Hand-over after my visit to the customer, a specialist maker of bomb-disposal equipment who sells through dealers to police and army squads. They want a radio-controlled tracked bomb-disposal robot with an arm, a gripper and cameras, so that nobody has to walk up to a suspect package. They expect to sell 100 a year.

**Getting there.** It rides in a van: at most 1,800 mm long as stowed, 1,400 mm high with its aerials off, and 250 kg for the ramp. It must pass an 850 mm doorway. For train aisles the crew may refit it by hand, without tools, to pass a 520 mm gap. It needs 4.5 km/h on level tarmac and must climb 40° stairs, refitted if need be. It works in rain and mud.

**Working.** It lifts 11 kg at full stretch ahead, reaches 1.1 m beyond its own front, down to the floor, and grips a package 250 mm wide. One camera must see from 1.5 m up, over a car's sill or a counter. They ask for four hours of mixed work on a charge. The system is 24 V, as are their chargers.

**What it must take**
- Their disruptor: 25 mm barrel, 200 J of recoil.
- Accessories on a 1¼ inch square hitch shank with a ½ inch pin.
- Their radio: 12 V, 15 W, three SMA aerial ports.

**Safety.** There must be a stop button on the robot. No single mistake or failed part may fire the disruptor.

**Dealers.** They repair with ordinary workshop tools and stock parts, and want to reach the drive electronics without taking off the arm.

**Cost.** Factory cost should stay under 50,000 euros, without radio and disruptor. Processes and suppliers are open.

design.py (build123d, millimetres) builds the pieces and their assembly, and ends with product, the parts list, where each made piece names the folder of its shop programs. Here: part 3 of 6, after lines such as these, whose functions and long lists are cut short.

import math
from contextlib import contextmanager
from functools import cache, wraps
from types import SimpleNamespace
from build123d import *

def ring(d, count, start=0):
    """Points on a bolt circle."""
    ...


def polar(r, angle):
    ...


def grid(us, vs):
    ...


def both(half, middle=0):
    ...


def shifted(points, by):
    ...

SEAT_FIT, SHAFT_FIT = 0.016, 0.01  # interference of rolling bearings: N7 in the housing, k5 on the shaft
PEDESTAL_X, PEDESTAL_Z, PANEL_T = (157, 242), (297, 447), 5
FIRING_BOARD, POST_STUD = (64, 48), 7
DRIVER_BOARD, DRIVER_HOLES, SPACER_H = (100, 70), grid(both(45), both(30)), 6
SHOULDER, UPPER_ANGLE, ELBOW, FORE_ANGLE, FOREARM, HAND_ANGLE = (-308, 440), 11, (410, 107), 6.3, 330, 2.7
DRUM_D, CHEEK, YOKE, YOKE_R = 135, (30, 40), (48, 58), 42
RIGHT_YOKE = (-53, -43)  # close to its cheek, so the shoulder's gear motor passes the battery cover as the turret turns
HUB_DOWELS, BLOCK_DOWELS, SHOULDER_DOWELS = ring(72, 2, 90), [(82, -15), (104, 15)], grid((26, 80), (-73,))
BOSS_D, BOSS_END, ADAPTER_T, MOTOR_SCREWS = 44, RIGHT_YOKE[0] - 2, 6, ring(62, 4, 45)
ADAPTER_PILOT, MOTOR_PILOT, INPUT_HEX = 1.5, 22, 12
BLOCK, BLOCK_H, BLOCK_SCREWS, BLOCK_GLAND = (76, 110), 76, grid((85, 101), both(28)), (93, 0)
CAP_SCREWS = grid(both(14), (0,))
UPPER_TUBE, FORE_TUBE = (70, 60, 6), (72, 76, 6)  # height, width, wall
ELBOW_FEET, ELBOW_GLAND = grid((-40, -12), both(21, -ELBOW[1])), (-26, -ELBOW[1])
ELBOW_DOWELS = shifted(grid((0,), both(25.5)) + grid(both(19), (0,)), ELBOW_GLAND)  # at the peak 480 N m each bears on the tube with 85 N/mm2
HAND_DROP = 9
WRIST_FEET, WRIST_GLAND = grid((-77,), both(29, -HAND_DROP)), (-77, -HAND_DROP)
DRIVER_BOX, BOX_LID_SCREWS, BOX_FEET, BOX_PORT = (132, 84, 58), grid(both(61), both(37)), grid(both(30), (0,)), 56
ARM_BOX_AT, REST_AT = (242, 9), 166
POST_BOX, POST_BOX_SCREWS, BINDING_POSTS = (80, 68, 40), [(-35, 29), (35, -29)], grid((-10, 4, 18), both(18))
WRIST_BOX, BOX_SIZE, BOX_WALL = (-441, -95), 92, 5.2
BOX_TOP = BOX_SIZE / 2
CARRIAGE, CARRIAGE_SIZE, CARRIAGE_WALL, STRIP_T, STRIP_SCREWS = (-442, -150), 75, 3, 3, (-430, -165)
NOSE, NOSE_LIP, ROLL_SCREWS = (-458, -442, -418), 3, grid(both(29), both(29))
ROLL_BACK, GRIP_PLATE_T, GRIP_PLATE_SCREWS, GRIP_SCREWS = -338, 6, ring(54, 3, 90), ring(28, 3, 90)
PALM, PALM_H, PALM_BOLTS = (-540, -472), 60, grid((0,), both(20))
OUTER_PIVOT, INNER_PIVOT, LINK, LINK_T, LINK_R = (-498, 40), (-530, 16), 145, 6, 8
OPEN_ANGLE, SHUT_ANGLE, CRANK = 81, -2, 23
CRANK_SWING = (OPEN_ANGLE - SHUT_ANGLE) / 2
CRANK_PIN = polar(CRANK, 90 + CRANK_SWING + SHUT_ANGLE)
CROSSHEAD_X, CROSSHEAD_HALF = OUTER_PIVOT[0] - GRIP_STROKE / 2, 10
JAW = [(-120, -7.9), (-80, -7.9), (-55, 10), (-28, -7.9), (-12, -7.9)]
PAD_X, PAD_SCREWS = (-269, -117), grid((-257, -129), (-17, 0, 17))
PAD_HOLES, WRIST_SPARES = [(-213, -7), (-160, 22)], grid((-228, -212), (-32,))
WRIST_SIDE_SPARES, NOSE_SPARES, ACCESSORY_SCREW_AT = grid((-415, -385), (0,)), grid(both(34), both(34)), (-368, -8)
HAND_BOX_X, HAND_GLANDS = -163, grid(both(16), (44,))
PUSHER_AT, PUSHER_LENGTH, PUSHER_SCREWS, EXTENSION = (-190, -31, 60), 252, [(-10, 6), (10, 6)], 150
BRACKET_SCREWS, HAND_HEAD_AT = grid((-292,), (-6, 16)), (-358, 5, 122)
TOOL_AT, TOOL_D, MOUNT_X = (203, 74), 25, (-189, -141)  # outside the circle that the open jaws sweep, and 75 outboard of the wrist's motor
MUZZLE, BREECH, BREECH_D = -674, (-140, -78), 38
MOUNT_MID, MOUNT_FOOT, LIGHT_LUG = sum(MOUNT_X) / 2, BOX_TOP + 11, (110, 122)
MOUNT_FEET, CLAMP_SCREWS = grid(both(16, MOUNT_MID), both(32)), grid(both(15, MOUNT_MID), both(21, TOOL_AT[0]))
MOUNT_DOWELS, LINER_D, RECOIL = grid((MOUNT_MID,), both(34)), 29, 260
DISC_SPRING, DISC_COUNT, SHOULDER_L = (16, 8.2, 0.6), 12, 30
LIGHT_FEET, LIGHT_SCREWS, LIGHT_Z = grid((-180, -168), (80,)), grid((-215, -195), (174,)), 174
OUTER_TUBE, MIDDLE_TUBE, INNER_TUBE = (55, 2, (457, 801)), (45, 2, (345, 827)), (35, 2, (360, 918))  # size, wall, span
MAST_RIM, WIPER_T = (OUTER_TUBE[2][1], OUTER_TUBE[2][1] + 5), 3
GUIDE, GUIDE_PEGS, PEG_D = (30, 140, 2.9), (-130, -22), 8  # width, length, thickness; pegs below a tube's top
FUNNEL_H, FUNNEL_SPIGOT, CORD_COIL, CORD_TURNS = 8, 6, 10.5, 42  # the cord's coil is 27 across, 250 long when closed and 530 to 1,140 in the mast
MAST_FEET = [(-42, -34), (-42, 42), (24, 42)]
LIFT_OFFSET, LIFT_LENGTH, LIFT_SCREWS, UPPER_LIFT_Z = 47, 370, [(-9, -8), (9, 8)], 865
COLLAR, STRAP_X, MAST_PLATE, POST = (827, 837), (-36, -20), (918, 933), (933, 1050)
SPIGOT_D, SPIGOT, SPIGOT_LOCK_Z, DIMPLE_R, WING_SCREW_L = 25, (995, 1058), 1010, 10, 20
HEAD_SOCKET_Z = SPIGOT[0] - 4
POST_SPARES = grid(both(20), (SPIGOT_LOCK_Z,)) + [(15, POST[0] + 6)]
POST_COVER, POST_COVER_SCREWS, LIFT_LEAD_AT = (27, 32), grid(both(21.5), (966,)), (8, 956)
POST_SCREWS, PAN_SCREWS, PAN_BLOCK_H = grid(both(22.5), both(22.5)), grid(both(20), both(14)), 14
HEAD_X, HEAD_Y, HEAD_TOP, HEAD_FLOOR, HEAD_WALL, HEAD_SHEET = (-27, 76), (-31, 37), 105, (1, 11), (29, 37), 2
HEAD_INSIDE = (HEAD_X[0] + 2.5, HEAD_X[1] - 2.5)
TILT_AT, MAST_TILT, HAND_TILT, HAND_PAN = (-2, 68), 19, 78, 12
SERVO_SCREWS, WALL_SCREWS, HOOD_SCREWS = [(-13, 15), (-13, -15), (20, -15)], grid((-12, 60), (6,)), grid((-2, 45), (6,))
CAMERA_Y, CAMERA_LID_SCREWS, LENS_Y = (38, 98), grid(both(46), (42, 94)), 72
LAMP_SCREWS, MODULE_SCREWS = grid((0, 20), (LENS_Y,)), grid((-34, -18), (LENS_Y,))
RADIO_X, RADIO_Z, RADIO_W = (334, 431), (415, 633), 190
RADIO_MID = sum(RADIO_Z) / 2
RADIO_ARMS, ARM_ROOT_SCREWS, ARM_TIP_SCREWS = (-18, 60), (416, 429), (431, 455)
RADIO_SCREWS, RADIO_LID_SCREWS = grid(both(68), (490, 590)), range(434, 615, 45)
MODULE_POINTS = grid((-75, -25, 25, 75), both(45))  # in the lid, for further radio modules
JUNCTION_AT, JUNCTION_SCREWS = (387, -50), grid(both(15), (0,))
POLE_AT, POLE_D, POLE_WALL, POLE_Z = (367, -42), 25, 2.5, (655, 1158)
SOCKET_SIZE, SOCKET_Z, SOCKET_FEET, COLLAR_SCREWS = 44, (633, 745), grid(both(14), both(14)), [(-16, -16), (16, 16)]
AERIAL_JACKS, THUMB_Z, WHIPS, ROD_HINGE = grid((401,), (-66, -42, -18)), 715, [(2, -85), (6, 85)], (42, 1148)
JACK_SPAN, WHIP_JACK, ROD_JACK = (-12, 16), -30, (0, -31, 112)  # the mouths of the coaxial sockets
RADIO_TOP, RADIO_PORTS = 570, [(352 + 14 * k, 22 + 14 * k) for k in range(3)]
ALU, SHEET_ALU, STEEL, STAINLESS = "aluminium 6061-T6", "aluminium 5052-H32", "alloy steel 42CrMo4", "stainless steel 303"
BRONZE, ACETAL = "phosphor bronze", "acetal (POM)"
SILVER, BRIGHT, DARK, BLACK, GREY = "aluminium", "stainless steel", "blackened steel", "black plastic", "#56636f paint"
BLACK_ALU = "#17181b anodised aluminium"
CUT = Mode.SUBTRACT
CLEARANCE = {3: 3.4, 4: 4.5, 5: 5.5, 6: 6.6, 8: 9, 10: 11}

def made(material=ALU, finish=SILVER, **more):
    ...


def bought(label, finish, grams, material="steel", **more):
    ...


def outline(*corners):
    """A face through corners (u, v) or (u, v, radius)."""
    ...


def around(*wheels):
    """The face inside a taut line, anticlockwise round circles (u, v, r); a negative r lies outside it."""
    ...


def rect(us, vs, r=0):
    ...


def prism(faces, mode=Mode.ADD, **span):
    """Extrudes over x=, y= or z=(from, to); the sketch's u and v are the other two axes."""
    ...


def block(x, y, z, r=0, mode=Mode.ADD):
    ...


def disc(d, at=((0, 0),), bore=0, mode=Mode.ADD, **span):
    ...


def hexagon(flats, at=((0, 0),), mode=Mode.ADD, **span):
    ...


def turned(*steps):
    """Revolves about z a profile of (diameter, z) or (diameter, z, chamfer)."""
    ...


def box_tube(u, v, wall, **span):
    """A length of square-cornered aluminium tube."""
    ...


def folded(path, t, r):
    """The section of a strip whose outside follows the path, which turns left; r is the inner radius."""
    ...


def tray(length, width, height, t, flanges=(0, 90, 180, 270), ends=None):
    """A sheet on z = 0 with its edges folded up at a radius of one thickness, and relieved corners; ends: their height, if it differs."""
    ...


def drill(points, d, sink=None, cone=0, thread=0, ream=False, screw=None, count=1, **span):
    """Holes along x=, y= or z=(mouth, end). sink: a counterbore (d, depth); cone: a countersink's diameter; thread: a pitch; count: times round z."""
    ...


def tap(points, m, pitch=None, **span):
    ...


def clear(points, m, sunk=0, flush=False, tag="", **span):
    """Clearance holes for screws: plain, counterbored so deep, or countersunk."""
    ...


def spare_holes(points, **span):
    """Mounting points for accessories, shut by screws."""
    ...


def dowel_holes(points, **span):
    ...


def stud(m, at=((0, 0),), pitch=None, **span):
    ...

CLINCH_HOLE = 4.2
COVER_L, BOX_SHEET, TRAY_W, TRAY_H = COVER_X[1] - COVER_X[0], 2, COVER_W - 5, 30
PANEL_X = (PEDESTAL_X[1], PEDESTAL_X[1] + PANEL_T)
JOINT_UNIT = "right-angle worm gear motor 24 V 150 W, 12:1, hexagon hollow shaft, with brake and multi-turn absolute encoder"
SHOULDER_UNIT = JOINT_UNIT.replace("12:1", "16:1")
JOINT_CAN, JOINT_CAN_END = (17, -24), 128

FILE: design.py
def joint_motor():
    with BuildPart() as p:
        block(both(28), both(28), (-36, 0), 5)
        disc(MOTOR_PILOT - 0.03, z=(0, 2.5))
        disc(26, z=(-39, -36))
        disc(40, [(JOINT_CAN[0], -20)], x=(27, 33))
        disc(52, [JOINT_CAN], x=(30, 100))
        disc(44, [JOINT_CAN], x=(100, JOINT_CAN_END - 2))
        disc(6, shifted(ring(32, 4, 45), JOINT_CAN), x=(100, JOINT_CAN_END))  # the screws of the brake's cover
        disc(18.1, mode=CUT, z=(-30, 1))
        disc(15, mode=CUT, z=(1, 2.5))
        clear(MOTOR_SCREWS, 4, sunk=6, z=(-36, 0))
    return p.part


def joint_shaft():
    with BuildPart() as p:
        disc(18, z=(-29.9, 0.9))
        hexagon(INPUT_HEX + 0.2, mode=CUT, z=(-24, 1))
    return p.part


@bought(JOINT_UNIT, "#7f93a6 paint", 1310)
def make_joint_motor():
    return joint_motor()


@bought(JOINT_UNIT, BRIGHT, 40)
def make_joint_shaft():
    return joint_shaft()


@bought(SHOULDER_UNIT, "#7f93a6 paint", 1310)
def make_shoulder_motor():
    return joint_motor()


@bought(SHOULDER_UNIT, BRIGHT, 40)
def make_shoulder_shaft():
    return joint_shaft()


@made()
def make_joint_cap():
    """A spool that keeps the cable loop off the hub's screws."""
    top = YOKE[1] + 14
    with BuildPart() as p:
        disc(44, z=(YOKE[1], top - 4))
        prism(around((0, 0, 27), (42, 0, 15)), z=(top - 4, top))
        clear(CAP_SCREWS, 3, flush=True, z=(top, YOKE[1]))
    return p.part


# ---------------------------------------------------------------- upper arm and forearm
@made()
def make_yoke_block():
    with BuildPart() as p:
        prism(rect(both(BLOCK_H / 2), (RIGHT_YOKE[1], YOKE[0])), x=BLOCK)
        prism(rect(both(20), both(22), 9), CUT, x=(BLOCK[0] + 4, BLOCK[1]))
        drill([BLOCK_GLAND], 18, z=(YOKE[0], 18))
        tap(BLOCK_SCREWS, 8, z=(YOKE[0], YOKE[0] - 16))  # the left plate carries the joint's whole torque
        dowel_holes(BLOCK_DOWELS, z=(YOKE[0], YOKE[0] - 8))
        tap(BLOCK_SCREWS, 6, z=(RIGHT_YOKE[1], RIGHT_YOKE[1] + 14))
    return p.part


UPPER_END, ARM_PORTS = ELBOW[0], shifted(grid(both(BOX_PORT), (0,)), ARM_BOX_AT)
REST_SCREWS = grid((REST_AT,), both(14))


@made()
def make_upper_arm_tube():
    high, wide, wall = UPPER_TUBE
    with BuildPart() as p:
        box_tube(*UPPER_TUBE, x=(BLOCK[1], UPPER_END))
        drill(ARM_PORTS, 12.5, z=(wide / 2, wide / 2 - wall))
        drill(shifted([ELBOW_GLAND], ELBOW), 18, z=(wide / 2, wide / 2 - wall))
        tap(ARM_PORTS[1:], 12, 1.5, z=(-wide / 2, wall - wide / 2))
        tap(shifted(BOX_FEET, ARM_BOX_AT), 4, z=(wide / 2, wide / 2 - wall))
        tap(REST_SCREWS, 4, y=(high / 2, high / 2 - wall))
        for side in (1, -1):
            drill(shifted(ELBOW_FEET, ELBOW), CLEARANCE[6], z=(side * wide / 2, side * (wide / 2 - wall)))
        dowel_holes(shifted(ELBOW_DOWELS, ELBOW), z=(wide / 2, -wide / 2))  # in line through both walls
    return p.part


@made()
def make_arm_end_plug():
    """Shuts the tube without a weld, and gives the elbow's screws 13 mm of thread; the wires pass through its fork"""
    (high, wide, wall), (port,) = UPPER_TUBE, shifted([ELBOW_GLAND], ELBOW)
    root, half = UPPER_END - 48, wide / 2 - wall - 0.15
    with BuildPart() as p:
        block((root, UPPER_END), both(high / 2 - wall - 0.15), both(half), 1)
        prism(around((root - 20, 0, 14), (port[0] + 10, 0, 14)), CUT, z=both(half))
        for side in (1, -1):
            tap(shifted(ELBOW_FEET, ELBOW), 6, z=(side * half, side * (half - 15)))
    return p.part


@made(ACETAL, "white plastic")
def make_arm_rest():
    low = UPPER_TUBE[0] / 2
    with BuildPart() as p:
        prism(rect(both(11, REST_AT), both(24), 3), y=(low, low + 30))
        clear(REST_SCREWS, 4, sunk=16, y=(low + 30, low))
    return p.part


FORE_GLAND = (FOREARM / 2 - 25, 16)


@made()
def make_forearm_tube():
    _, wide, wall = FORE_TUBE
    with BuildPart() as p:
        box_tube(*FORE_TUBE, x=(BLOCK[1], FOREARM - BLOCK[1]))
        drill([(FOREARM / 2, 0)], 24, z=(wide / 2, wide / 2 - wall))
        tap(shifted(POST_BOX_SCREWS, (FOREARM / 2, 0)), 4, z=(wide / 2, wide / 2 - wall))
        tap([FORE_GLAND], 12, 1.5, z=(-wide / 2, wall - wide / 2))
    return p.part


BOX_FLOOR = 5


def driver_box(ports, glands):
    length, width, high = DRIVER_BOX
    with BuildPart() as p:
        block(both(length / 2), both(width / 2), (0, high), 5)
        block(((6 if glands else 3) - length / 2, length / 2 - 3), both(width / 2 - 3), (BOX_FLOOR, high), 14, CUT)
        drill(grid(ports, (0,)), 12, z=(0, BOX_FLOOR))
        clear(BOX_FEET, 4, flush=True, z=(BOX_FLOOR, 0))
        tap(DRIVER_HOLES, 3, z=(0, BOX_FLOOR))
        tap(BOX_LID_SCREWS, 3, z=(high, high - 7))
        if glands:
            tap(glands, 12, 1.5, x=(-length / 2, 6 - length / 2))
    return p.part


@made(finish=BLACK_ALU)
def make_arm_box():
    return driver_box(both(BOX_PORT), None)


@made(finish=BLACK_ALU)
def make_hand_box():
    return driver_box([BOX_PORT], HAND_GLANDS)

@made(finish=BLACK_ALU)
def make_box_lid():
    length, width, high = DRIVER_BOX
    with BuildPart() as p:
        block(both(length / 2), both(width / 2), (high, high + 3), 5)
        clear(BOX_LID_SCREWS, 3, z=(high + 3, high))
    return p.part


@made()
def make_post_box():
    length, width, high = POST_BOX
    with BuildPart() as p:
        block(both(length / 2), both(width / 2), (0, high), 3)
        block(both(length / 2 - 3), both(width / 2 - 3), (0, high - 5), 16, CUT)
        clear(POST_BOX_SCREWS, 4, z=(high, 0))
        tap(BINDING_POSTS, 8, z=(high, high - 5))
        spare_holes([(4, 4)], z=(high, high - 5))
    return p.part


def binding_post():
    with BuildPart() as p:
        turned((0, 0), (12, 0), (12, 5), (9, 6), (11, 7), (11, 18, 1), (4, 18), (4, 8), (0, 8))
        stud(8, z=(0, -POST_STUD))
        disc(2, z=(-POST_STUD, -POST_STUD - 3))
    return p.part


@bought("insulated binding post 4 mm, red, 10 A", "#a3202c plastic", 7, "brass")
def make_red_post():
    return binding_post()


@bought("insulated binding post 4 mm, black, 10 A", BLACK, 7, "brass")
def make_black_post():
    return binding_post()


# ---------------------------------------------------------------- screw actuators
PUSHER_UNIT = "lead screw linear actuator 24 V 25 W, 400 N, stroke 150, 20 mm/s, limit switches"
LIFT_UNIT = "lead screw linear actuator 24 V 25 W, 400 N, stroke 305, 20 mm/s, limit switches"
ACTUATOR_CAN, ACTUATOR_CAN_END = (-6, 33), 70


def actuator(length, standing):
    with BuildPart() as p:
        block(both(15), both(14), (0, 50), 3)
        disc(22, z=(50, length - 36))
        disc(18, z=(length - 36, length - 7))  # the rod's guide
        disc(14.1, mode=CUT, z=(15, length))
        tap([ACTUATOR_CAN], 12, 1, x=(15, 8))
        if standing:
            tap(LIFT_SCREWS, 5, z=(0, 10))
        else:
            clear(PUSHER_SCREWS, 4, sunk=2.5, y=(-14, 14))
    return p.part


def actuator_rod(length):
    with BuildPart() as p:
        turned((0, 15.5), (14, 15.5), (14, length - 6), (18, length - 6), (18, length, 1), (0, length))
        tap([(0, 0)], 8, z=(length, length - 16))
    return p.part


def actuator_can():
    with BuildPart() as p:
        disc(38, [ACTUATOR_CAN], x=(15, ACTUATOR_CAN_END))
        chamfer(p.faces().sort_by(Axis.X)[-1].edges(), 3)
        disc(39.5, [ACTUATOR_CAN], x=(32, 38))
        stud(12, [ACTUATOR_CAN], 1, x=(15, 10))  # the motor's neck in the gear housing
    return p.part


@bought(PUSHER_UNIT, SILVER, 300, "aluminium")
def make_pusher_body():
    return actuator(PUSHER_LENGTH, False)


@bought(PUSHER_UNIT, DARK, 130)
def make_pusher_rod():
    return actuator_rod(PUSHER_LENGTH)


@bought(PUSHER_UNIT, "black paint", 240)
def make_pusher_motor():
    return actuator_can()


@bought(LIFT_UNIT, SILVER, 390, "aluminium")
def make_lift_body():
    return actuator(LIFT_LENGTH, True)


@bought(LIFT_UNIT, DARK, 190)
def make_lift_rod():
    return actuator_rod(LIFT_LENGTH)


@bought(LIFT_UNIT, "black paint", 240)
def make_lift_motor():
    return actuator_can()


# ---------------------------------------------------------------- hand
ROLL_UNIT = "hollow-shaft gear motor 24 V 30 W, 500:1, 25 N m, with brake and multi-turn absolute encoder"
GRIP_UNIT = "lead screw gear motor 24 V 90 W, 210 rpm, spindle M10, thrust bearing 4.5 kN, multi-turn absolute encoder"
FOUR_SIDES = [(axis, side) for axis in "yz" for side in (1, -1)]
ROD_END, DRAW_ROD_D, LINK_Z = -366, 13.94, PALM_H / 2 + 0.2


@made()
def make_wrist_base():
    flange = WRIST_BOX[1] + 8
    with BuildPart() as p:
        prism(rect(both(BOX_TOP + 1), both(BOX_TOP + 4), 2), x=(WRIST_BOX[1], flange))
        prism(rect(both(CHEEK[0]), both(42), 1), x=(flange, -DRUM_D / 2 - 0.5))
        prism(rect(both(22), both(20), 9), CUT, x=(WRIST_BOX[1], -70))
        drill(shifted([WRIST_GLAND], (0, HAND_DROP)), 11, y=(-CHEEK[0], -21))
        for side in (1, -1):
            tap(shifted(WRIST_FEET, (0, HAND_DROP)), 6, y=(side * CHEEK[0], side * (CHEEK[0] - 14)))
    return p.part


@made()
def make_wrist_box():
    inside = BOX_TOP - BOX_WALL
    with BuildPart() as p:
        box_tube(BOX_SIZE, BOX_SIZE, BOX_WALL, x=WRIST_BOX)
        tap(PAD_SCREWS, 5, y=(-BOX_TOP, -inside))
        tap(shifted(BOX_FEET, (HAND_BOX_X, 0)), 4, y=(BOX_TOP, inside))
        drill([(HAND_BOX_X + BOX_PORT, 0)], 12.5, y=(BOX_TOP, inside))
        tap([(PUSHER_AT[0] - z, PUSHER_AT[1] + x) for x, z in PUSHER_SCREWS], 4, z=(BOX_TOP, inside))
        tap(BRACKET_SCREWS + MOUNT_FEET, 5, z=(BOX_TOP, inside))
        dowel_holes(MOUNT_DOWELS, z=(BOX_TOP, inside))
        spare_holes(WRIST_SPARES, z=(-BOX_TOP, -inside))
        spare_holes(WRIST_SIDE_SPARES, y=(-BOX_TOP, -inside))
    return p.part


@made()
def make_side_pad():
    face = -BOX_TOP - 48
    with BuildPart() as p:
        prism(rect(PAD_X, both(29), 3), y=(face, -BOX_TOP))
        drill([(PAD_X[0] + 86, 11)], 14, sink=(28, 8), y=(face, -BOX_TOP))
        clear(PAD_SCREWS, 5, sunk=23, y=(face, -BOX_TOP))
        tap(PAD_HOLES, 5, y=(face, face + 10))
    return p.part


@made()
def make_carriage():
    half = CARRIAGE_SIZE / 2
    with BuildPart() as p:
        box_tube(CARRIAGE_SIZE, CARRIAGE_SIZE, CARRIAGE_WALL, x=CARRIAGE)
        for axis, side in FOUR_SIDES:
            wall = {axis: (side * half, side * (half - CARRIAGE_WALL))}
            drill([(STRIP_SCREWS[0], 0)], 3.4, **wall)
            tap([(STRIP_SCREWS[1], 0)], 3, **wall)
    return p.part


@made(ACETAL, "#55565a plastic")
def make_slide_strip():
    span = (CARRIAGE_SIZE / 2 + STRIP_T, CARRIAGE_SIZE / 2)
    with BuildPart() as p:
        block((CARRIAGE[0] + 3, CARRIAGE[1] - 3), both(24), span, 3)
        for x, tag in zip(STRIP_SCREWS, ("front", "rear")):
            clear([(x, 0)], 3, flush=True, tag=tag, z=span)
    return p.part


@made()
def make_nose():
    front, middle, back = NOSE
    _, y, z = PUSHER_AT
    half, spigot = BOX_TOP, CARRIAGE_SIZE / 2 - CARRIAGE_WALL - 0.15
    with BuildPart() as p:
        prism(outline((-half, -half, 4), (half, -half, 4), (half, half, 4), (y + 13, half, 9), (y + 13, z + 12, 8), (-half, z + 12, 8)), x=(front, middle))
        prism(rect(both(spigot), both(spigot), 3), x=(middle, back))
        disc(40, mode=CUT, x=(front, back))
        drill([(0, 0)], 47 - SEAT_FIT, ream=True, x=(back, front + NOSE_LIP))
        clear([(y, z)], 8, x=(front, middle))
        spare_holes(NOSE_SPARES, x=(front, front + 8))
        tap(ROLL_SCREWS, 5, x=(back, back - 10))
        for axis, side in FOUR_SIDES:
            tap([(STRIP_SCREWS[0], 0)], 3, **{axis: (side * spigot, side * (spigot - 6))})
    return p.part


@made(STAINLESS, BRIGHT)
def make_spindle():
    (front, _, back), seat = NOSE, 25 + SHAFT_FIT
    with BuildPart() as p:
        turned((14, PALM[1], 0.5), (72, PALM[1], 0.8), (72, front - 1, 0.8), (31, front - 1), (31, front + NOSE_LIP), (seat, front + NOSE_LIP), (seat, back),
               (23.9, back), (23.9, back + 1.3), (seat, back + 1.3), (seat, back + 22, 0.8), (14, back + 22, 0.5))
        for span in ((10.5, 14), (-14, -10.5)):
            block(span, both(14), (back + 4, back + 22), mode=CUT)
        tap([(z, y) for y, z in PALM_BOLTS], 8, z=(PALM[1], front - 1))
    return p.part


@bought(ROLL_UNIT, "black paint", 850)
def make_roll_motor():
    face = NOSE[2]
    with BuildPart() as p:
        block(both(34), both(34), (face, face + 8), 5)
        disc(66, z=(face, ROLL_BACK))
        disc(44.1, mode=CUT, z=(face, face + 24))
        disc(16, mode=CUT, z=(face, ROLL_BACK))
        clear(ROLL_SCREWS, 5, z=(face + 8, face))
        tap(GRIP_PLATE_SCREWS, 4, z=(ROLL_BACK, ROLL_BACK - 8))
    return p.part


@bought(ROLL_UNIT, BRIGHT, 150)
def make_roll_output():
    span = (NOSE[2] + 4.2, NOSE[2] + 23.9)
    with BuildPart() as p:
        disc(44, z=span)
        block(both(10.52), both(12.55), span, 3, CUT)
    return p.part


GRIP_FACE = ROLL_BACK + GRIP_PLATE_T


@made()
def make_grip_plate():
    with BuildPart() as p:
        prism(around(*[(*at, 6) for at in GRIP_PLATE_SCREWS]), z=(ROLL_BACK, GRIP_FACE))
        disc(15, mode=CUT, z=(ROLL_BACK, GRIP_FACE))
        clear(GRIP_PLATE_SCREWS, 4, z=(GRIP_FACE, ROLL_BACK))
        clear(GRIP_SCREWS, 4, flush=True, tag="motor", z=(ROLL_BACK, GRIP_FACE))
    return p.part


@bought(GRIP_UNIT, "black paint", 620)
def make_grip_motor():
    with BuildPart() as p:
        turned((10.1, GRIP_FACE), (40, GRIP_FACE), (40, GRIP_FACE + 105, 2), (0, GRIP_FACE + 105), (0, GRIP_FACE + 20), (10.1, GRIP_FACE + 20))
        tap(GRIP_SCREWS, 4, z=(GRIP_FACE, GRIP_FACE + 8))
    return p.part


@bought(GRIP_UNIT, BRIGHT, 45)
def make_grip_screw():
    with BuildPart() as p:
        disc(10, z=(GRIP_FACE, GRIP_FACE + 19.9))
        stud(10, z=(GRIP_FACE, ROD_END - 15))
    return p.part


@made(BRONZE, "bronze")
def make_draw_rod():
    front = CROSSHEAD_X + CROSSHEAD_HALF
    with BuildPart() as p:
        turned((0, front), (DRAW_ROD_D, front), (DRAW_ROD_D, ROD_END), (0, ROD_END))
        tap([(0, 0)], 8, z=(front, front + 18))
        tap([(0, 0)], 10, z=(ROD_END, ROD_END - 47))
    return p.part


@made(STEEL, DARK)
def make_crosshead():
    with BuildPart() as p:
        block(both(CROSSHEAD_HALF), both(29), both(10), 1)
        for side in (1, -1):
            prism(around((0, side * (OUTER_PIVOT[1] - CRANK - 0.5), 5.04), (0, side * 40, 5.04)), CUT, z=both(10))
        clear([(0, 0)], 8, flush=True, x=both(CROSSHEAD_HALF))
    return p.part


@made()
def make_palm():
    (front, back), (x, y) = PALM, OUTER_PIVOT
    swing = [(x + dx, y + dy, 6.5) for dx, dy in (polar(CRANK, 270 + k * CRANK_SWING) for k in (-1, 0, 1))]
    with BuildPart() as p:
        prism(outline((front, -30, 3), (front + 22, -50, 3), (back, -50, 3), (back, 50, 3), (front + 22, 50, 3), (front, 30, 3)), z=both(PALM_H / 2))
        prism(rect(both(34), both(11), 6.5), CUT, x=(CROSSHEAD_X - CROSSHEAD_HALF - 1, back))
        prism([around(*swing), around(*[(u, -v, r) for u, v, r in swing[::-1]])], CUT, z=both(PALM_H / 2))
        drill([(u, side * v) for u, v in (OUTER_PIVOT, INNER_PIVOT) for side in (1, -1)], 8, ream=True, z=(PALM_H / 2, -PALM_H / 2))
        clear(PALM_BOLTS, 8, sunk=20, x=PALM)
    return p.part


@made("aluminium 7075-T6")
def make_inner_link():
    with BuildPart() as p:
        prism(around((0, 0, LINK_R), (LINK, 0, LINK_R)), z=(0, LINK_T))
        drill([(0, 0), (LINK, 0)], 8, ream=True, z=(LINK_T, 0))
    return p.part


@made("aluminium 7075-T6")
def make_crank_link():
    with BuildPart() as p:
        prism([around((0, 0, LINK_R + 2), (LINK, 0, LINK_R)), around((0, 0, LINK_R + 2), (*CRANK_PIN, 9))], z=(0, LINK_T))
        drill([(0, 0), (LINK, 0)], 8, ream=True, z=(LINK_T, 0))
        drill([CRANK_PIN], 10, ream=True, z=(LINK_T, 0))
    return p.part


PIN_GRIP = LINK_Z + LINK_T + 0.1


@bought("clevis pin 8 x 76 with ring groove, stainless", BRIGHT, 32, "stainless steel")
def make_link_pin():
    grip = PIN_GRIP
    with BuildPart() as p:
        turned((0, -grip - 3), (7.95, -grip - 3, 0.5), (7.95, -grip - 0.8), (6, -grip - 0.8), (6, -grip), (7.95, -grip), (7.95, grip),
               (13, grip), (13, grip + 3, 0.8), (0, grip + 3))
    return p.part


def jaw_line(shift=0):
    return [(x, y + shift, 9 * (0 < k < len(JAW) - 1)) for k, (x, y) in enumerate(JAW)]


@made("aluminium 7075-T6")
def make_finger():
    (tip, face), (root, _) = JAW[0], JAW[-1]
    outer = (OUTER_PIVOT[0] - INNER_PIVOT[0], OUTER_PIVOT[1] - INNER_PIVOT[1])
    with BuildPart() as p:
        prism(outline((root, face), (9, face, 4), (42, 17, 4), (42, 34, 4), (20, 34, 4), (root, 10)), z=both(PALM_H / 2))
        prism(outline(*jaw_line(), (root, 10), (-20, 4, 9), (-55, 26, 9), (-84, 4, 9), (tip, 4, 3)), z=both(16))
        disc(13, [(x, 9.8) for x in range(tip + 7, -90, 7)], mode=CUT, z=both(16))
        drill([(0, 0), outer], 8, ream=True, z=(PALM_H / 2, -PALM_H / 2))
    return p.part


@made("rubber NBR", "black rubber")
def make_finger_pad():
    with BuildPart() as p:
        prism(outline(*jaw_line(-3), *jaw_line()[::-1]), z=both(12.5))
    return p.part


@made()
def make_head_bracket():
    x, y, z = HAND_HEAD_AT
    top, foot = z - PAN_BLOCK_H, BOX_TOP + 10
    with BuildPart() as p:
        prism(outline((-332, BOX_TOP), (-282, BOX_TOP), (-282, foot), (-306, foot, 7), (-322, top, 4), (x - 28, top), (x - 28, top - 12), (-346, top - 12, 7)), y=both(22, y))
        drill([(x, y)], 10, z=(top, top - 14))
        tap(shifted(PAN_SCREWS, (x, y)), 4, z=(top, top - 7))
        tap([ACCESSORY_SCREW_AT], 8, z=(top, top - 12))
        clear(BRACKET_SCREWS, 5, sunk=3, z=(foot, BOX_TOP))
    return p.part


CLAMP_Y, CLAMP_SPLIT, CLAMP_TOP = both(30, TOOL_AT[0]), both(0.5, TOOL_AT[1]), TOOL_AT[1] + 20


@made()
def make_tool_mount():
    (near, far), split, foot, lug = CLAMP_Y, CLAMP_SPLIT[0], MOUNT_FOOT, LIGHT_FEET[0][1] + 9
    with BuildPart() as p:
        prism(outline((-42, BOX_TOP), (far, BOX_TOP, 3), (far, split), (near, split), (near - 14, foot, 9), (LIGHT_LUG[1], foot, 9), (LIGHT_LUG[1], lug, 2),
                      (LIGHT_LUG[0], lug, 2), (LIGHT_LUG[0], foot, 9), (-42, foot, 2)), x=MOUNT_X)
        disc(LINER_D, [TOOL_AT], mode=CUT, x=MOUNT_X)
        clear(MOUNT_FEET, 5, sunk=4, z=(foot, BOX_TOP))
        dowel_holes(MOUNT_DOWELS, z=(foot, BOX_TOP))
        tap(CLAMP_SCREWS, 6, z=(split, split - 13))
        tap(LIGHT_FEET, 4, y=LIGHT_LUG[::-1])
    return p.part


@made()
def make_tool_clamp():
    """The recoil brake. Four spring stacks press this floating cap on with 1,360 N, so the barrel slides in the liner at 950 N.
    That takes up 200 J in 210 mm, 50 short of the buffer, with 193 N m on the turret."""
    span = (CLAMP_TOP, CLAMP_SPLIT[1])
    with BuildPart() as p:
        prism(rect(CLAMP_Y, span[::-1]), x=MOUNT_X)
        disc(LINER_D, [TOOL_AT], mode=CUT, x=MOUNT_X)
        drill(CLAMP_SCREWS, 8.5, z=span)
    return p.part


@bought("stack of 12 disc springs DIN 2093 B 16 in series, 12.6 free, 340 N at 9.5", DARK, 8, "spring steel", flexible=True)
def make_brake_spring():
    """At 80 N/mm, 0.1 mm of wear in the liner costs 2% of its force"""
    d, bore, t = DISC_SPRING
    each = (CLAMP_SPLIT[0] + SHOULDER_L - CLAMP_TOP + 0.2) / DISC_COUNT
    inside = [(bore if k % 2 == 0 else d - 0.6, k * each + side * t * (k % 2 == 0)) for k in range(DISC_COUNT + 1) for side in ((-1, 1), (0,))[k % 2]]
    outside = [(d if k % 2 else bore + 0.6, k * each + side * t * (k % 2)) for k in range(DISC_COUNT + 1) for side in ((0,), (-1, 1))[k % 2]]
    with BuildPart() as p:
        turned((bore, 0), *outside, (bore, DISC_COUNT * each), *inside[-2:0:-1])
    return p.part


@bought("shoulder screw ISO 7379 8 x 30, M6", DARK, 19)
def make_brake_screw():
    """Tightened onto its shoulder, which sets the spring's length"""
    top = SHOULDER_L + 5.5
    with BuildPart() as p:
        turned((0, 0), (7.98, 0), (7.98, SHOULDER_L), (13, SHOULDER_L), (13, top, 0.6), (0, top))
        stud(6, z=(0, -11))
        hexagon(4, mode=CUT, z=(top - 3.3, top))
    return p.part


@bought("water-jet disruptor, sealed accessory, 25 mm barrel", "#9aa3b4 paint", 2400, "stainless steel")
def make_disruptor():
    (front, back), d = BREECH, BREECH_D
    with BuildPart() as p:
        turned((0, MUZZLE + 7), (18, MUZZLE + 7), (18, MUZZLE), (TOOL_D, MUZZLE, 1), (TOOL_D, front), (d, front, 2),
               (d, back - 18), (d - 4, back - 18), (d - 4, back - 16), (d, back - 16), (d, back, 3), (0, back))
    return p.part


@bought("slit friction bush 25 x 29 x 48 with flange, moulded brake lining", "#3a342e plastic", 20, "bakelite")
def make_recoil_liner():
    front, back = MOUNT_X
    with BuildPart() as p:
        turned((TOOL_D, front - 3, 0.5), (LINER_D + 6, front - 3), (LINER_D + 6, front), (LINER_D, front), (LINER_D, back), (TOOL_D, back, 0.5))
        block(both(0.5), (0, LINER_D), (front - 3, back), mode=CUT)
    return p.part


BUFFER, BUFFER_D = (MOUNT_X[0] - RECOIL - 21, MOUNT_X[0] - RECOIL - 3), 40
BUFFER_UNIT = "clamp collar 25 x 40 x 12 with bonded rubber buffer 36 x 18"


@bought(BUFFER_UNIT, DARK, 70)
def make_recoil_collar():
    span = (BUFFER[0] - 12, BUFFER[0])
    with BuildPart() as p:
        disc(BUFFER_D, bore=TOOL_D, z=span)
        block(both(0.8), (0, BUFFER_D), span, mode=CUT)
        disc(5, [(16.3, sum(span) / 2)], x=both(9))  # its clamping screw
    return p.part


@bought(BUFFER_UNIT, "black rubber", 11, "rubber")
def make_recoil_buffer():
    with BuildPart() as p:
        turned((TOOL_D + 0.5, BUFFER[0]), (BUFFER_D - 4, BUFFER[0]), (BUFFER_D - 4, BUFFER[1], 1.5), (TOOL_D + 0.5, BUFFER[1]))
    return p.part


LIGHT_BRACKET = (LIGHT_LUG[1], LIGHT_LUG[1] + 5)
LIGHT_Y = LIGHT_BRACKET[1] + 23  # its beam passes outboard of the hand camera at every pan and tilt


@made()
def make_light_bracket():
    span = LIGHT_BRACKET[::-1]
    with BuildPart() as p:
        prism(around((*LIGHT_FEET[0], 9), (*LIGHT_FEET[1], 9), (*LIGHT_SCREWS[1], 9), (*LIGHT_SCREWS[0], 9)), y=span)
        clear(LIGHT_FEET, 4, y=span)
        clear(LIGHT_SCREWS, 4, tag="light", y=LIGHT_BRACKET)
    return p.part


LIGHT_UNIT = "aiming light 24 V 3 W with rubber bezel"


@bought(LIGHT_UNIT, SILVER, 210, "aluminium")
def make_aiming_light():
    with BuildPart() as p:
        disc(40, [(LIGHT_Y, LIGHT_Z)], x=(-266, -182))
        disc(16, [(LIGHT_Y, LIGHT_Z + 6)], x=(-182, -168))
        block((-226, -186), (LIGHT_BRACKET[1], LIGHT_Y), both(9, LIGHT_Z))
        prism(rect((-220, -190), both(4, LIGHT_Z + 13.5), 3), CUT, y=(LIGHT_Y - 20, LIGHT_Y - 8))
        tap(LIGHT_SCREWS, 4, y=(LIGHT_BRACKET[1], LIGHT_BRACKET[1] + 8))
    return p.part


@bought(LIGHT_UNIT, "black rubber", 20, "rubber")
def make_light_bezel():
    with BuildPart() as p:
        turned((32, -275), (48, -275, 2), (48, -252, 2), (40, -252), (40, -266), (32, -266))
    return p.part


# ---------------------------------------------------------------- mast
def mast_tube(size, wall, span, guides=True):
    with BuildPart() as p:
        box_tube(size, size, wall, z=span)
        for axis, side in grid("xy", (1, -1)) * guides:
            drill(grid((0,), [span[1] + z for z in GUIDE_PEGS]), PEG_D, **{axis: (side * size / 2, side * (size / 2 - wall))})
    return p.part


@made(ACETAL, "#c4c8cc plastic")
def make_mast_guide():
    """Four stand inside each tube's top, milled to leave the next stage 0.1 a side in the tubes as measured"""
    (width, length, thick), wall = GUIDE, OUTER_TUBE[1]
    with BuildPart() as p:
        block(both(width / 2), both(length / 2, sum(GUIDE_PEGS) / 2), (-thick, 0), 3)
        disc(PEG_D + 0.1, grid((0,), GUIDE_PEGS), z=(0, wall - 0.1))
    return p.part


def funnel(tube, outside):
    """Covers a stage's sawn foot, and gathers the coiled cord as the stage comes down over it"""
    inside = tube[0] - 2 * tube[1]
    bore, blank = inside - 3, 1.5 * outside
    with BuildPart() as p:
        turned((outside - 2, -FUNNEL_H), (blank, -FUNNEL_H), (blank, FUNNEL_SPIGOT), (bore + 1, FUNNEL_SPIGOT), (bore, FUNNEL_SPIGOT - 3), (bore, 0))
        for size, r, span in ((inside + 0.15, 3, (0, FUNNEL_SPIGOT)), (outside, 5, (-FUNNEL_H, 0))):
            prism(Face(Wire.make_circle(blank), [rect(both(size / 2), both(size / 2), r).outer_wire()]), CUT, z=span)
    return p.part


@made(ACETAL, "white plastic")
def make_lower_funnel():
    return funnel(MIDDLE_TUBE, MIDDLE_TUBE[0] - 0.4)


@made(ACETAL, "white plastic")
def make_upper_funnel():
    return funnel(INNER_TUBE, MIDDLE_TUBE[0] - 2 * MIDDLE_TUBE[1] - 1)


@made()
def make_mast_rim():
    with BuildPart() as p:
        block(both(30), both(30), MAST_RIM, 3)
        block(both(24), both(24), MAST_RIM, 1, CUT)
    return p.part


def wiper(tube, half):
    """Its lip is 0.2 tight on the stage that slides through it, and keeps rain and grit out of the mast."""
    with BuildPart() as p:
        block(both(half), both(half), (0, WIPER_T), 3)
        block(both(tube[0] / 2 - 0.2), both(tube[0] / 2 - 0.2), (0, WIPER_T), mode=CUT)
    return p.part


@made("rubber NBR", "black rubber")
def make_lower_wiper():
    return wiper(MIDDLE_TUBE, 29)


@made("rubber NBR", "black rubber")
def make_upper_wiper():
    return wiper(INNER_TUBE, 25)


@made()
def make_outer_mast_tube():
    return mast_tube(*OUTER_TUBE)


@made()
def make_middle_mast_tube():
    return mast_tube(*MIDDLE_TUBE)


@made()
def make_inner_mast_tube():
    return mast_tube(*INNER_TUBE, guides=False)


@made()
def make_mast_foot():
    span = (PEDESTAL_Z[1], OUTER_TUBE[2][0])
    with BuildPart() as p:
        prism(outline((-52, -42, 4), (-20, -42, 4), (-20, -64, 4), (20, -64, 4), (20, -42, 4), (36, -42, 4), (36, 52, 4), (-52, 52, 4)), z=span)
        block(both(24.5), both(24.5), span, 1, CUT)
        clear(MAST_FEET, 6, z=span[::-1])
        clear(shifted(LIFT_SCREWS, (0, -LIFT_OFFSET)), 5, flush=True, z=span)
    return p.part


@made()
def make_mast_collar():
    with BuildPart() as p:
        prism(outline((-27, -27, 3), (-13, -27, 3), (-13, -60, 8), (13, -60, 8), (13, -27, 3), (27, -27, 3), (27, 27, 3),
                      (-17, 27, 3), (-17, 57, 3), (-41, 57, 3), (-41, 30, 3), (-27, 10, 3)), z=COLLAR)
        block(both(19), both(19), COLLAR, 1, CUT)
        clear([(0, -LIFT_OFFSET)], 8, z=COLLAR[::-1])
    return p.part


@made()
def make_mast_strap():
    """Hangs from the middle stage and takes the upper actuator's thrust."""
    (front, back), seat = STRAP_X, UPPER_LIFT_Z - LIFT_LENGTH
    with BuildPart() as p:
        prism(outline((front, seat - 16, 4), (12, seat - 16, 2), (12, seat, 2), (back, seat, 6), (back, COLLAR[0]), (front, COLLAR[0])), y=both(7.5, LIFT_OFFSET))
        clear([(0, LIFT_OFFSET)], 8, z=(seat - 16, seat))
    return p.part


HANGER_SCREWS = [(x, LIFT_OFFSET - y) for x, y in LIFT_SCREWS]


@made()
def make_mast_plate():
    with BuildPart() as p:
        block((-64, 28), (-32, 64), MAST_PLATE, 4)
        disc(26, mode=CUT, z=MAST_PLATE)
        clear(POST_SCREWS, 4, z=MAST_PLATE)
        clear(HANGER_SCREWS, 5, sunk=6, z=MAST_PLATE[::-1])
    return p.part


@made()
def make_lift_hanger():
    with BuildPart() as p:
        block(both(15), both(14, LIFT_OFFSET), (UPPER_LIFT_Z, MAST_PLATE[0]), 3)
        clear(HANGER_SCREWS, 5, z=(MAST_PLATE[0], UPPER_LIFT_Z))
    return p.part


@made()
def make_head_post():
    (low, top), window = POST, (POST[0] + 14, HEAD_SOCKET_Z - 7)
    with BuildPart() as p:
        prism(rect(both(27), POST), x=both(27))
        prism(rect(both(16), window, 9), CUT, x=(-15, 27))
        tap([(0, 0)], 12, 1.5, z=(low, window[0]))
        drill([(0, 0)], 16, sink=(SPIGOT_D, top - HEAD_SOCKET_Z), z=(top, window[1] - 1))
        tap(POST_SCREWS, 4, z=(low, low + 11))
        tap([(0, SPIGOT_LOCK_Z)], 8, y=(-27, -10))
        spare_holes(POST_SPARES, y=(-27, -19.5))
        tap(POST_COVER_SCREWS, 3, x=(27, 19))
    return p.part


@made(ACETAL, BLACK)
def make_post_cover():
    """Shuts the pocket in which the mast's cord ends; the upper lift's lead leaves by its notch."""
    with BuildPart() as p:
        prism(rect(both(26), (POST[0] + 11, POST[0] + 68), 4), x=POST_COVER)
        prism(around((*LIFT_LEAD_AT, 3), (LIFT_LEAD_AT[0], POST[0], 3)), CUT, x=POST_COVER)
        clear(POST_COVER_SCREWS, 3, x=POST_COVER[::-1])
    return p.part


@bought("sealed blind-mate socket, 10 pins and a coax contact, keyed, for a 16 mm hole", BLACK, 10, "PA6")
def make_head_socket():
    with BuildPart() as p:
        turned((0, -8), (15.9, -8), (15.9, 0), (22, 0), (22, 3), (10.2, 3, 1), (10.2, -5), (0, -5))
    return p.part


@bought("sealed blind-mate plug, 10 pins and a coax contact, keyed, with moulded-in leads, for a 12 mm bore", BLACK, 6, "PA6")
def make_head_plug():
    with BuildPart() as p:
        turned((0, -8), (10, -8, 1), (10, -1), (16, -1), (16, 0), (11.9, 0), (11.9, 10), (0, 10))
    return p.part


@made()
def make_head_spigot():
    """The camera head lifts off the mast with it, which parts the plug in its foot; the wing screw ends in its dimple."""
    (low, top), seat, d = SPIGOT, POST[1], SPIGOT_D - 0.1
    with BuildPart() as p:
        turned((12, low, 1), (d, low, 1), (d, seat), (76, seat), (76, top), (12, top, 1))
        prism(Face(Wire.make_circle(40), [rect(both(27), both(27), 3).outer_wire()]), CUT, z=(seat, top))
        tap(PAN_SCREWS, 4, z=(top, seat))
        drill([(0, SPIGOT_LOCK_Z)], 8.5, y=(-d / 2, -DIMPLE_R))
    return p.part


# ---------------------------------------------------------------- pan-and-tilt head, on the mast and on the hand
# Two cams inside are set to the ends of the axis' range; each opens a switch in the motor's lead, with a diode for the way back
SERVO_UNIT = "hollow-shaft worm gear motor 24 V 6 W, 3 N m, 5 rpm, with slip clutch and adjustable limit switches on its output"
SERVO_H, SERVO_FLAT, SERVO_CAN, SERVO_CAN_END = 24, 7, (7, 13), 58
HOOD_MID = (sum(HEAD_X) / 2, (HEAD_TOP + HEAD_FLOOR[0]) / 2)
CAMERA_TOP, LAMP_Z = 26, 58


@bought(SERVO_UNIT, "zinc steel", 190)
def make_head_motor():
    with BuildPart() as p:
        block((-18, 26), both(20), (0, SERVO_H), 3)
        disc(24, [SERVO_CAN], x=(26, SERVO_CAN_END))
        disc(15.1, mode=CUT, z=(0, SERVO_H))
        clear(SERVO_SCREWS, 3, z=(SERVO_H, 0))
    return p.part


@bought(SERVO_UNIT, BRIGHT, 40)
def make_head_shaft():
    with BuildPart() as p:
        turned((9, -23, 0.8), (15, -23, 0.4), (15, SERVO_H), (9, SERVO_H, 0.8))
        block((SERVO_FLAT, 9), both(5), (-23, -10), mode=CUT)
    return p.part


@made()
def make_pan_block():
    with BuildPart() as p:
        block(both(28), both(28), (-PAN_BLOCK_H, 0), 3)
        drill([(0, 0)], 15, ream=True, z=(0, -PAN_BLOCK_H))
        clear(PAN_SCREWS, 4, flush=True, z=(0, -PAN_BLOCK_H))
        tap([(0, -PAN_BLOCK_H / 2)], 5, x=(28, 5))
    return p.part


@made()
def make_head_floor():
    low, top = HEAD_FLOOR
    edge = HEAD_WALL[0]
    with BuildPart() as p:
        block(HEAD_INSIDE, both(edge), HEAD_FLOOR, 3)
        disc(20, mode=CUT, z=HEAD_FLOOR)
        drill([(0, 0)], 24 - SEAT_FIT, ream=True, z=(low, low + 5))
        tap(SERVO_SCREWS, 3, z=HEAD_FLOOR)
        tap(WALL_SCREWS, 4, y=(edge, edge - 9))
        tap(HOOD_SCREWS, 3, y=(-edge, 7 - edge))
    return p.part


@made()
def make_head_wall():
    inward = HEAD_WALL[::-1]
    with BuildPart() as p:
        prism(rect(HEAD_INSIDE, (HEAD_FLOOR[0], HEAD_TOP - 2.5), 2), y=HEAD_WALL)
        disc(20, [TILT_AT], mode=CUT, y=HEAD_WALL)
        drill([TILT_AT], 24 - SEAT_FIT, ream=True, y=(HEAD_WALL[1], HEAD_WALL[1] - 5))
        tap(shifted(SERVO_SCREWS, TILT_AT), 3, y=inward)
        clear(WALL_SCREWS, 4, sunk=4, y=inward)
    return p.part


@made(SHEET_ALU)
def make_head_hood():
    with BuildPart() as p:
        tray(HEAD_X[1] - HEAD_X[0], HEAD_TOP - HEAD_FLOOR[0], HEAD_Y[1] - HEAD_Y[0], HEAD_SHEET, (0, 180, 270))
        clear([(x - HOOD_MID[0], HOOD_MID[1] - z) for x, z in HOOD_SCREWS], 3, z=(0, HEAD_SHEET))
    return p.part


@made()
def make_camera_case():
    near, far = CAMERA_Y
    with BuildPart() as p:
        block(both(50), CAMERA_Y, (-30, CAMERA_TOP), 3)
        block(both(45), (near + 12, far - 4), (-26, CAMERA_TOP), 9, CUT)
        drill([(0, 0)], 15, ream=True, y=(near, near + 12))
        drill([(LENS_Y, -4)], 24, sink=(32, 2.5), x=(-50, -45))
        tap([(LENS_Y, 6)], 12, 1.5, x=(50, 45))
        tap([(0, near + 6)], 5, z=(-30, -6.5))
        tap(CAMERA_LID_SCREWS, 3, z=(CAMERA_TOP, CAMERA_TOP - 7))
        clear(MODULE_SCREWS, 3, flush=True, z=(-30, -26))
    return p.part


@made()
def make_camera_lid():
    span = (CAMERA_TOP, CAMERA_TOP + 4)
    with BuildPart() as p:
        block((-55, 50), CAMERA_Y, span, 3)
        clear(CAMERA_LID_SCREWS, 3, z=span[::-1])
        clear(LAMP_SCREWS, 4, z=span)
    return p.part


@bought("zoom camera module 24 V 3 W, composite video, zoom and focus by RS-485", BLACK, 110, "ABS")
def make_camera_module():
    with BuildPart() as p:
        block((-39, -10), both(18, LENS_Y), (-26, 16), 2)
        disc(22, [(LENS_Y, -4)], x=(-44.5, -39))
        tap(MODULE_SCREWS, 3, z=(-26, -21))
    return p.part


@bought("sealed spot lamp 24 V 10 W with foot", SILVER, 150, "aluminium")
def make_lamp():
    foot = CAMERA_TOP + 4
    with BuildPart() as p:
        disc(36, [(LENS_Y, LAMP_Z)], x=(-26, 54))
        chamfer(p.edges().filter_by(GeomType.CIRCLE), 2)
        disc(28, [(LENS_Y, LAMP_Z)], mode=CUT, x=(-26, -22))
        disc(10, [(LENS_Y, LAMP_Z)], x=(54, 64))
        block((-6, 26), both(6, LENS_Y), (foot, LAMP_Z), 3)
        tap(LAMP_SCREWS, 4, z=(foot, foot + 8))
    return p.part


# ---------------------------------------------------------------- radio
RADIO_H, RADIO_WALL, RADIO_R, RADIO_END, RADIO_LID_H = RADIO_Z[1] - RADIO_Z[0], 6, 10, 8, 22
RADIO_GASKET, RADIO_GAP = 3, 2  # foam, squeezed by a third
LID_PLAY = 0.3  # a side, for two coats of powder and the brake's scatter
RADIO_DEEP, RADIO_LID_X = RADIO_X[1] - RADIO_X[0], RADIO_X[1] + RADIO_GAP + BOX_SHEET
RADIO_PATH, RADIO_INSIDE = [(-RADIO_W / 2, RADIO_DEEP), (-RADIO_W / 2, 0), (RADIO_W / 2, 0), (RADIO_W / 2, RADIO_DEEP)], RADIO_H - 2 * RADIO_END

@made(SHEET_ALU, GREY)
def make_radio_box():
    """A channel between two end plates, stiff enough for a push on the antenna pole. Its own y runs up, its z to the rear."""
    t = RADIO_WALL
    with BuildPart() as p:
        prism(folded(RADIO_PATH, t, RADIO_R), y=both(RADIO_INSIDE / 2))
        clear(shifted(grid(RADIO_ARMS, ARM_TIP_SCREWS), (0, -RADIO_MID)), 6, z=(t, 0))
        tap(shifted(RADIO_SCREWS, (0, -RADIO_MID)), 4, z=(0, t))
        for side in (1, -1):
            tap([(z - RADIO_MID, RADIO_DEEP - 11) for z in RADIO_LID_SCREWS], 4, x=(side * RADIO_W / 2, side * (RADIO_W / 2 - t)))
    return p.part


def radio_end(span):
    (front, back), half, r = RADIO_X, RADIO_W / 2, RADIO_R + RADIO_WALL
    prism(outline((front, -half, r), (back, -half), (back, half), (front, half, r)), z=span)


@made(SHEET_ALU, GREY)
def make_radio_roof():
    span = (RADIO_Z[1] - RADIO_END, RADIO_Z[1])
    with BuildPart() as p:
        radio_end(span)
        clear(shifted(SOCKET_FEET, POLE_AT), 6, z=span)
        tap(AERIAL_JACKS, 12, 1, z=span[::-1])
    return p.part


@made(SHEET_ALU, GREY)
def make_radio_floor():
    span = (RADIO_Z[0], RADIO_Z[0] + RADIO_END)
    with BuildPart() as p:
        radio_end(span)
        drill([JUNCTION_AT], 12, z=span)
        tap(shifted(JUNCTION_SCREWS, JUNCTION_AT), 4, z=span)
    return p.part


@made(SHEET_ALU, GREY)
def make_radio_lid():
    t = BOX_SHEET
    with BuildPart() as p:
        tray(RADIO_H + 2 * (t + LID_PLAY), RADIO_W + 2 * (t + LID_PLAY), RADIO_LID_H, t)
        drill(MODULE_POINTS, CLINCH_HOLE, screw=(3, ""), z=(0, t))
        for side in (1, -1):
            clear([(z - RADIO_MID, RADIO_LID_X - RADIO_X[1] + 11) for z in RADIO_LID_SCREWS], 4, y=(side * (RADIO_W / 2 + t + LID_PLAY), side * (RADIO_W / 2 + LID_PLAY)))
    return p.part


@made("foam", "black rubber")
def make_radio_gasket():
    with BuildPart() as p:
        block(both(RADIO_H / 2 - 2), both(RADIO_W / 2 - 2), (0, RADIO_GASKET), 5)
        block(both(RADIO_H / 2 - 12), both(RADIO_W / 2 - 12), (0, RADIO_GASKET), 5, CUT)
    return p.part


@made()
def make_radio_arm():
    root, tip = PANEL_X[1], RADIO_X[0]
    with BuildPart() as p:
        prism(outline((root, 409), (root + 20, 409, 5), (root + 32, 418, 5), (tip, 418), (tip, 470), (tip - 6, 470), (tip - 31, 442, 10), (root, 442)), y=both(10))
        tap(grid((0,), ARM_ROOT_SCREWS), 6, x=(root, root + 13))
        tap(grid((0,), ARM_TIP_SCREWS), 6, x=(tip, tip - 12))
    return p.part


@bought("data, video and audio radio transceiver 12 V 15 W, three SMA ports", DARK, 1500, "aluminium")
def make_radio():
    back = RADIO_X[0] + RADIO_WALL
    with BuildPart() as p:
        prism(rect(both(75), (480, 600), 4), x=(back, back + 4))
        prism(rect(both(60), (490, RADIO_TOP), 4), x=(back, back + 76))
        clear(RADIO_SCREWS, 4, x=(back + 4, back))
    return p.part


@made(ACETAL, BLACK)
def make_lead_block():
    """Guides the radio's lead below its bush."""
    with BuildPart() as p:
        block(both(35), both(20), (-32, 0), 3)
        block((24, 35), both(20), (-3, 0), mode=CUT)
        drill([(0, 0)], 8.5, z=(-32, 0))
        clear(JUNCTION_SCREWS, 4, sunk=8, z=(-32, 0))
    return p.part


@made(finish=GREY)
def make_pole_socket():
    with BuildPart() as p:
        block(both(SOCKET_SIZE / 2), both(SOCKET_SIZE / 2), SOCKET_Z, 3)
        drill([(0, 0)], POLE_D + 0.5, z=(SOCKET_Z[1], POLE_Z[0]))
        tap(COLLAR_SCREWS, 4, z=(SOCKET_Z[1], SOCKET_Z[1] - 8))
        tap(SOCKET_FEET, 6, z=(SOCKET_Z[0], SOCKET_Z[0] + 14))
        tap([(0, THUMB_Z)], 8, y=(-22, -9))
        spare_holes([(0, SOCKET_Z[1] - 7)], y=(-22, -11))
    return p.part


@made(ACETAL, BLACK)
def make_pole_collar():
    span = (SOCKET_Z[1] + 15, SOCKET_Z[1])
    with BuildPart() as p:
        block(both(23), both(23), span, 3)
        disc(POLE_D + 0.3, mode=CUT, z=span)
        clear(COLLAR_SCREWS, 4, flush=True, z=span)
    return p.part


@bought("wing screw M8x20 with plastic grip", BLACK, 18)
def make_wing_screw():
    with BuildPart() as p:
        disc(14, z=(0, 8))
        prism(around((-15, 0, 5), (15, 0, 5)), z=(4, 18))
        stud(8, z=(0, -WING_SCREW_L))
    return p.part


@made(finish="#64788e paint")
def make_antenna_pole():
    with BuildPart() as p:
        disc(POLE_D, bore=POLE_D - 2 * POLE_WALL, z=POLE_Z)
    return p.part


@made()
def make_antenna_bracket():
    top = POLE_Z[1]
    span = (top, top - 20)
    with BuildPart() as p:
        prism([rect(both(22), both(22), 10), around((*WHIPS[0], 9), (*WHIPS[1], 9)), rect((0, ROD_HINGE[0] + 11), both(6), 3)], z=span)
        drill([(0, 0)], POLE_D + 0.5, z=span)
        tap(WHIPS, 8, z=span)
        tap([(0, top - 10)], 6, x=(-22, -10))
        tap([ROD_HINGE], 6, y=both(6))
    return p.part


@bought("sealed BNC bulkhead socket, 50 ohm, thread M12x1, with a crimp end for RG316", BRIGHT, 14, "brass")
def make_aerial_jack():
    low, top = JACK_SPAN
    with BuildPart() as p:
        hexagon(16, z=(0, 3))
        disc(9.6, z=(3, top))
        stud(12, pitch=1, z=(0, -RADIO_END))
        disc(5, z=(low, -RADIO_END))
    return p.part


WHIP_UNIT = "end-fed half-wave whip antenna, 440 mm, needing no ground plane, on an insulating matching base with a hollow M8 stud and SMA socket"


@bought(WHIP_UNIT, BRIGHT, 14, "brass")
def make_whip_socket():
    """Only the coax's screen meets the bracket; the core goes up inside the stud."""
    with BuildPart() as p:
        hexagon(13, z=(0, 3))
        stud(8, z=(0, -20))
        disc(6.3, z=(WHIP_JACK, -20))
    return p.part


@bought(WHIP_UNIT, BLACK, 4, "PA6")
def make_whip_insulator():
    with BuildPart() as p:
        turned((0, 3), (12, 3), (12, 10), (6, 18), (3.5, 18), (3.5, 9), (0, 9))
    return p.part


@bought(WHIP_UNIT, "#4a4640 paint", 28)
def make_whip_antenna():
    with BuildPart() as p:
        turned((0, 9), (3.5, 9), (3.5, 18), (3, 436), (5, 438), (3, 442), (0, 442))
    return p.part


ROD_UNIT = "hinged video antenna, 330 mm, sleeve dipole on a tube with an SMA socket"


@bought(ROD_UNIT, "#7d90a8 paint", 220, "aluminium")
def make_rod_antenna():
    x, y, z = ROD_JACK
    with BuildPart() as p:
        disc(34, y=(-22, -6))
        disc(14, [(0, -14)], z=(12, 40))
        disc(22, [(0, -14)], z=(36, 204))
        disc(17, [(0, -14)], z=(204, 220))
        tap([(0, -14)], 10, z=(220, 210))
        block(both(4), (y - 4, -20), (z + 8, z + 16), 1)
        disc(6.3, [(x, y)], z=(z, z + 8))
        clear([(0, 0)], 6, sunk=6, y=(-22, -6))
    return p.part


@bought(ROD_UNIT, "black rubber", 30, "ABS")
def make_antenna_tip():
    with BuildPart() as p:
        turned((0, 220), (16, 220), (16, 332, 3), (0, 332))
        stud(10, z=(220, 212))
    return p.part


# ---------------------------------------------------------------- fitting: places, bodies, joins and order
PLACES, BODY_OF, BODIES = {}, {}, {"hull": []}
STEPS, JOINS, JOINTS, COUPLES, LOOPS, DRIVES, REAMED = [[]], [], [], [], [], [], set()
UP, DOWN, BACK, AHEAD, RIGHT, LEFT = (0, 0, 1), (0, 0, -1), (1, 0, 0), (-1, 0, 0), (0, 1, 0), (0, -1, 0)
HOME, OVER, Z_TO_X, Z_TO_Y = Location(), Rot(180, 0, 0), Rot(0, 90, 0), Rot(-90, 0, 0)
SIDES = {"left": Location(Plane.XZ), "right": Rot(0, 0, 180) * Location(Plane.XZ)}  # y up, z outward


def point(place, *at):
    return [round(v, 4) for v in (place * Pos(*at or (0, 0, 0))).position]


def heading(place, way=UP):
    return [round(v, 6) for v in (place * Pos(*way)).position - place.position]


def facing(at, way):
    return Location(Plane(at, z_dir=way))
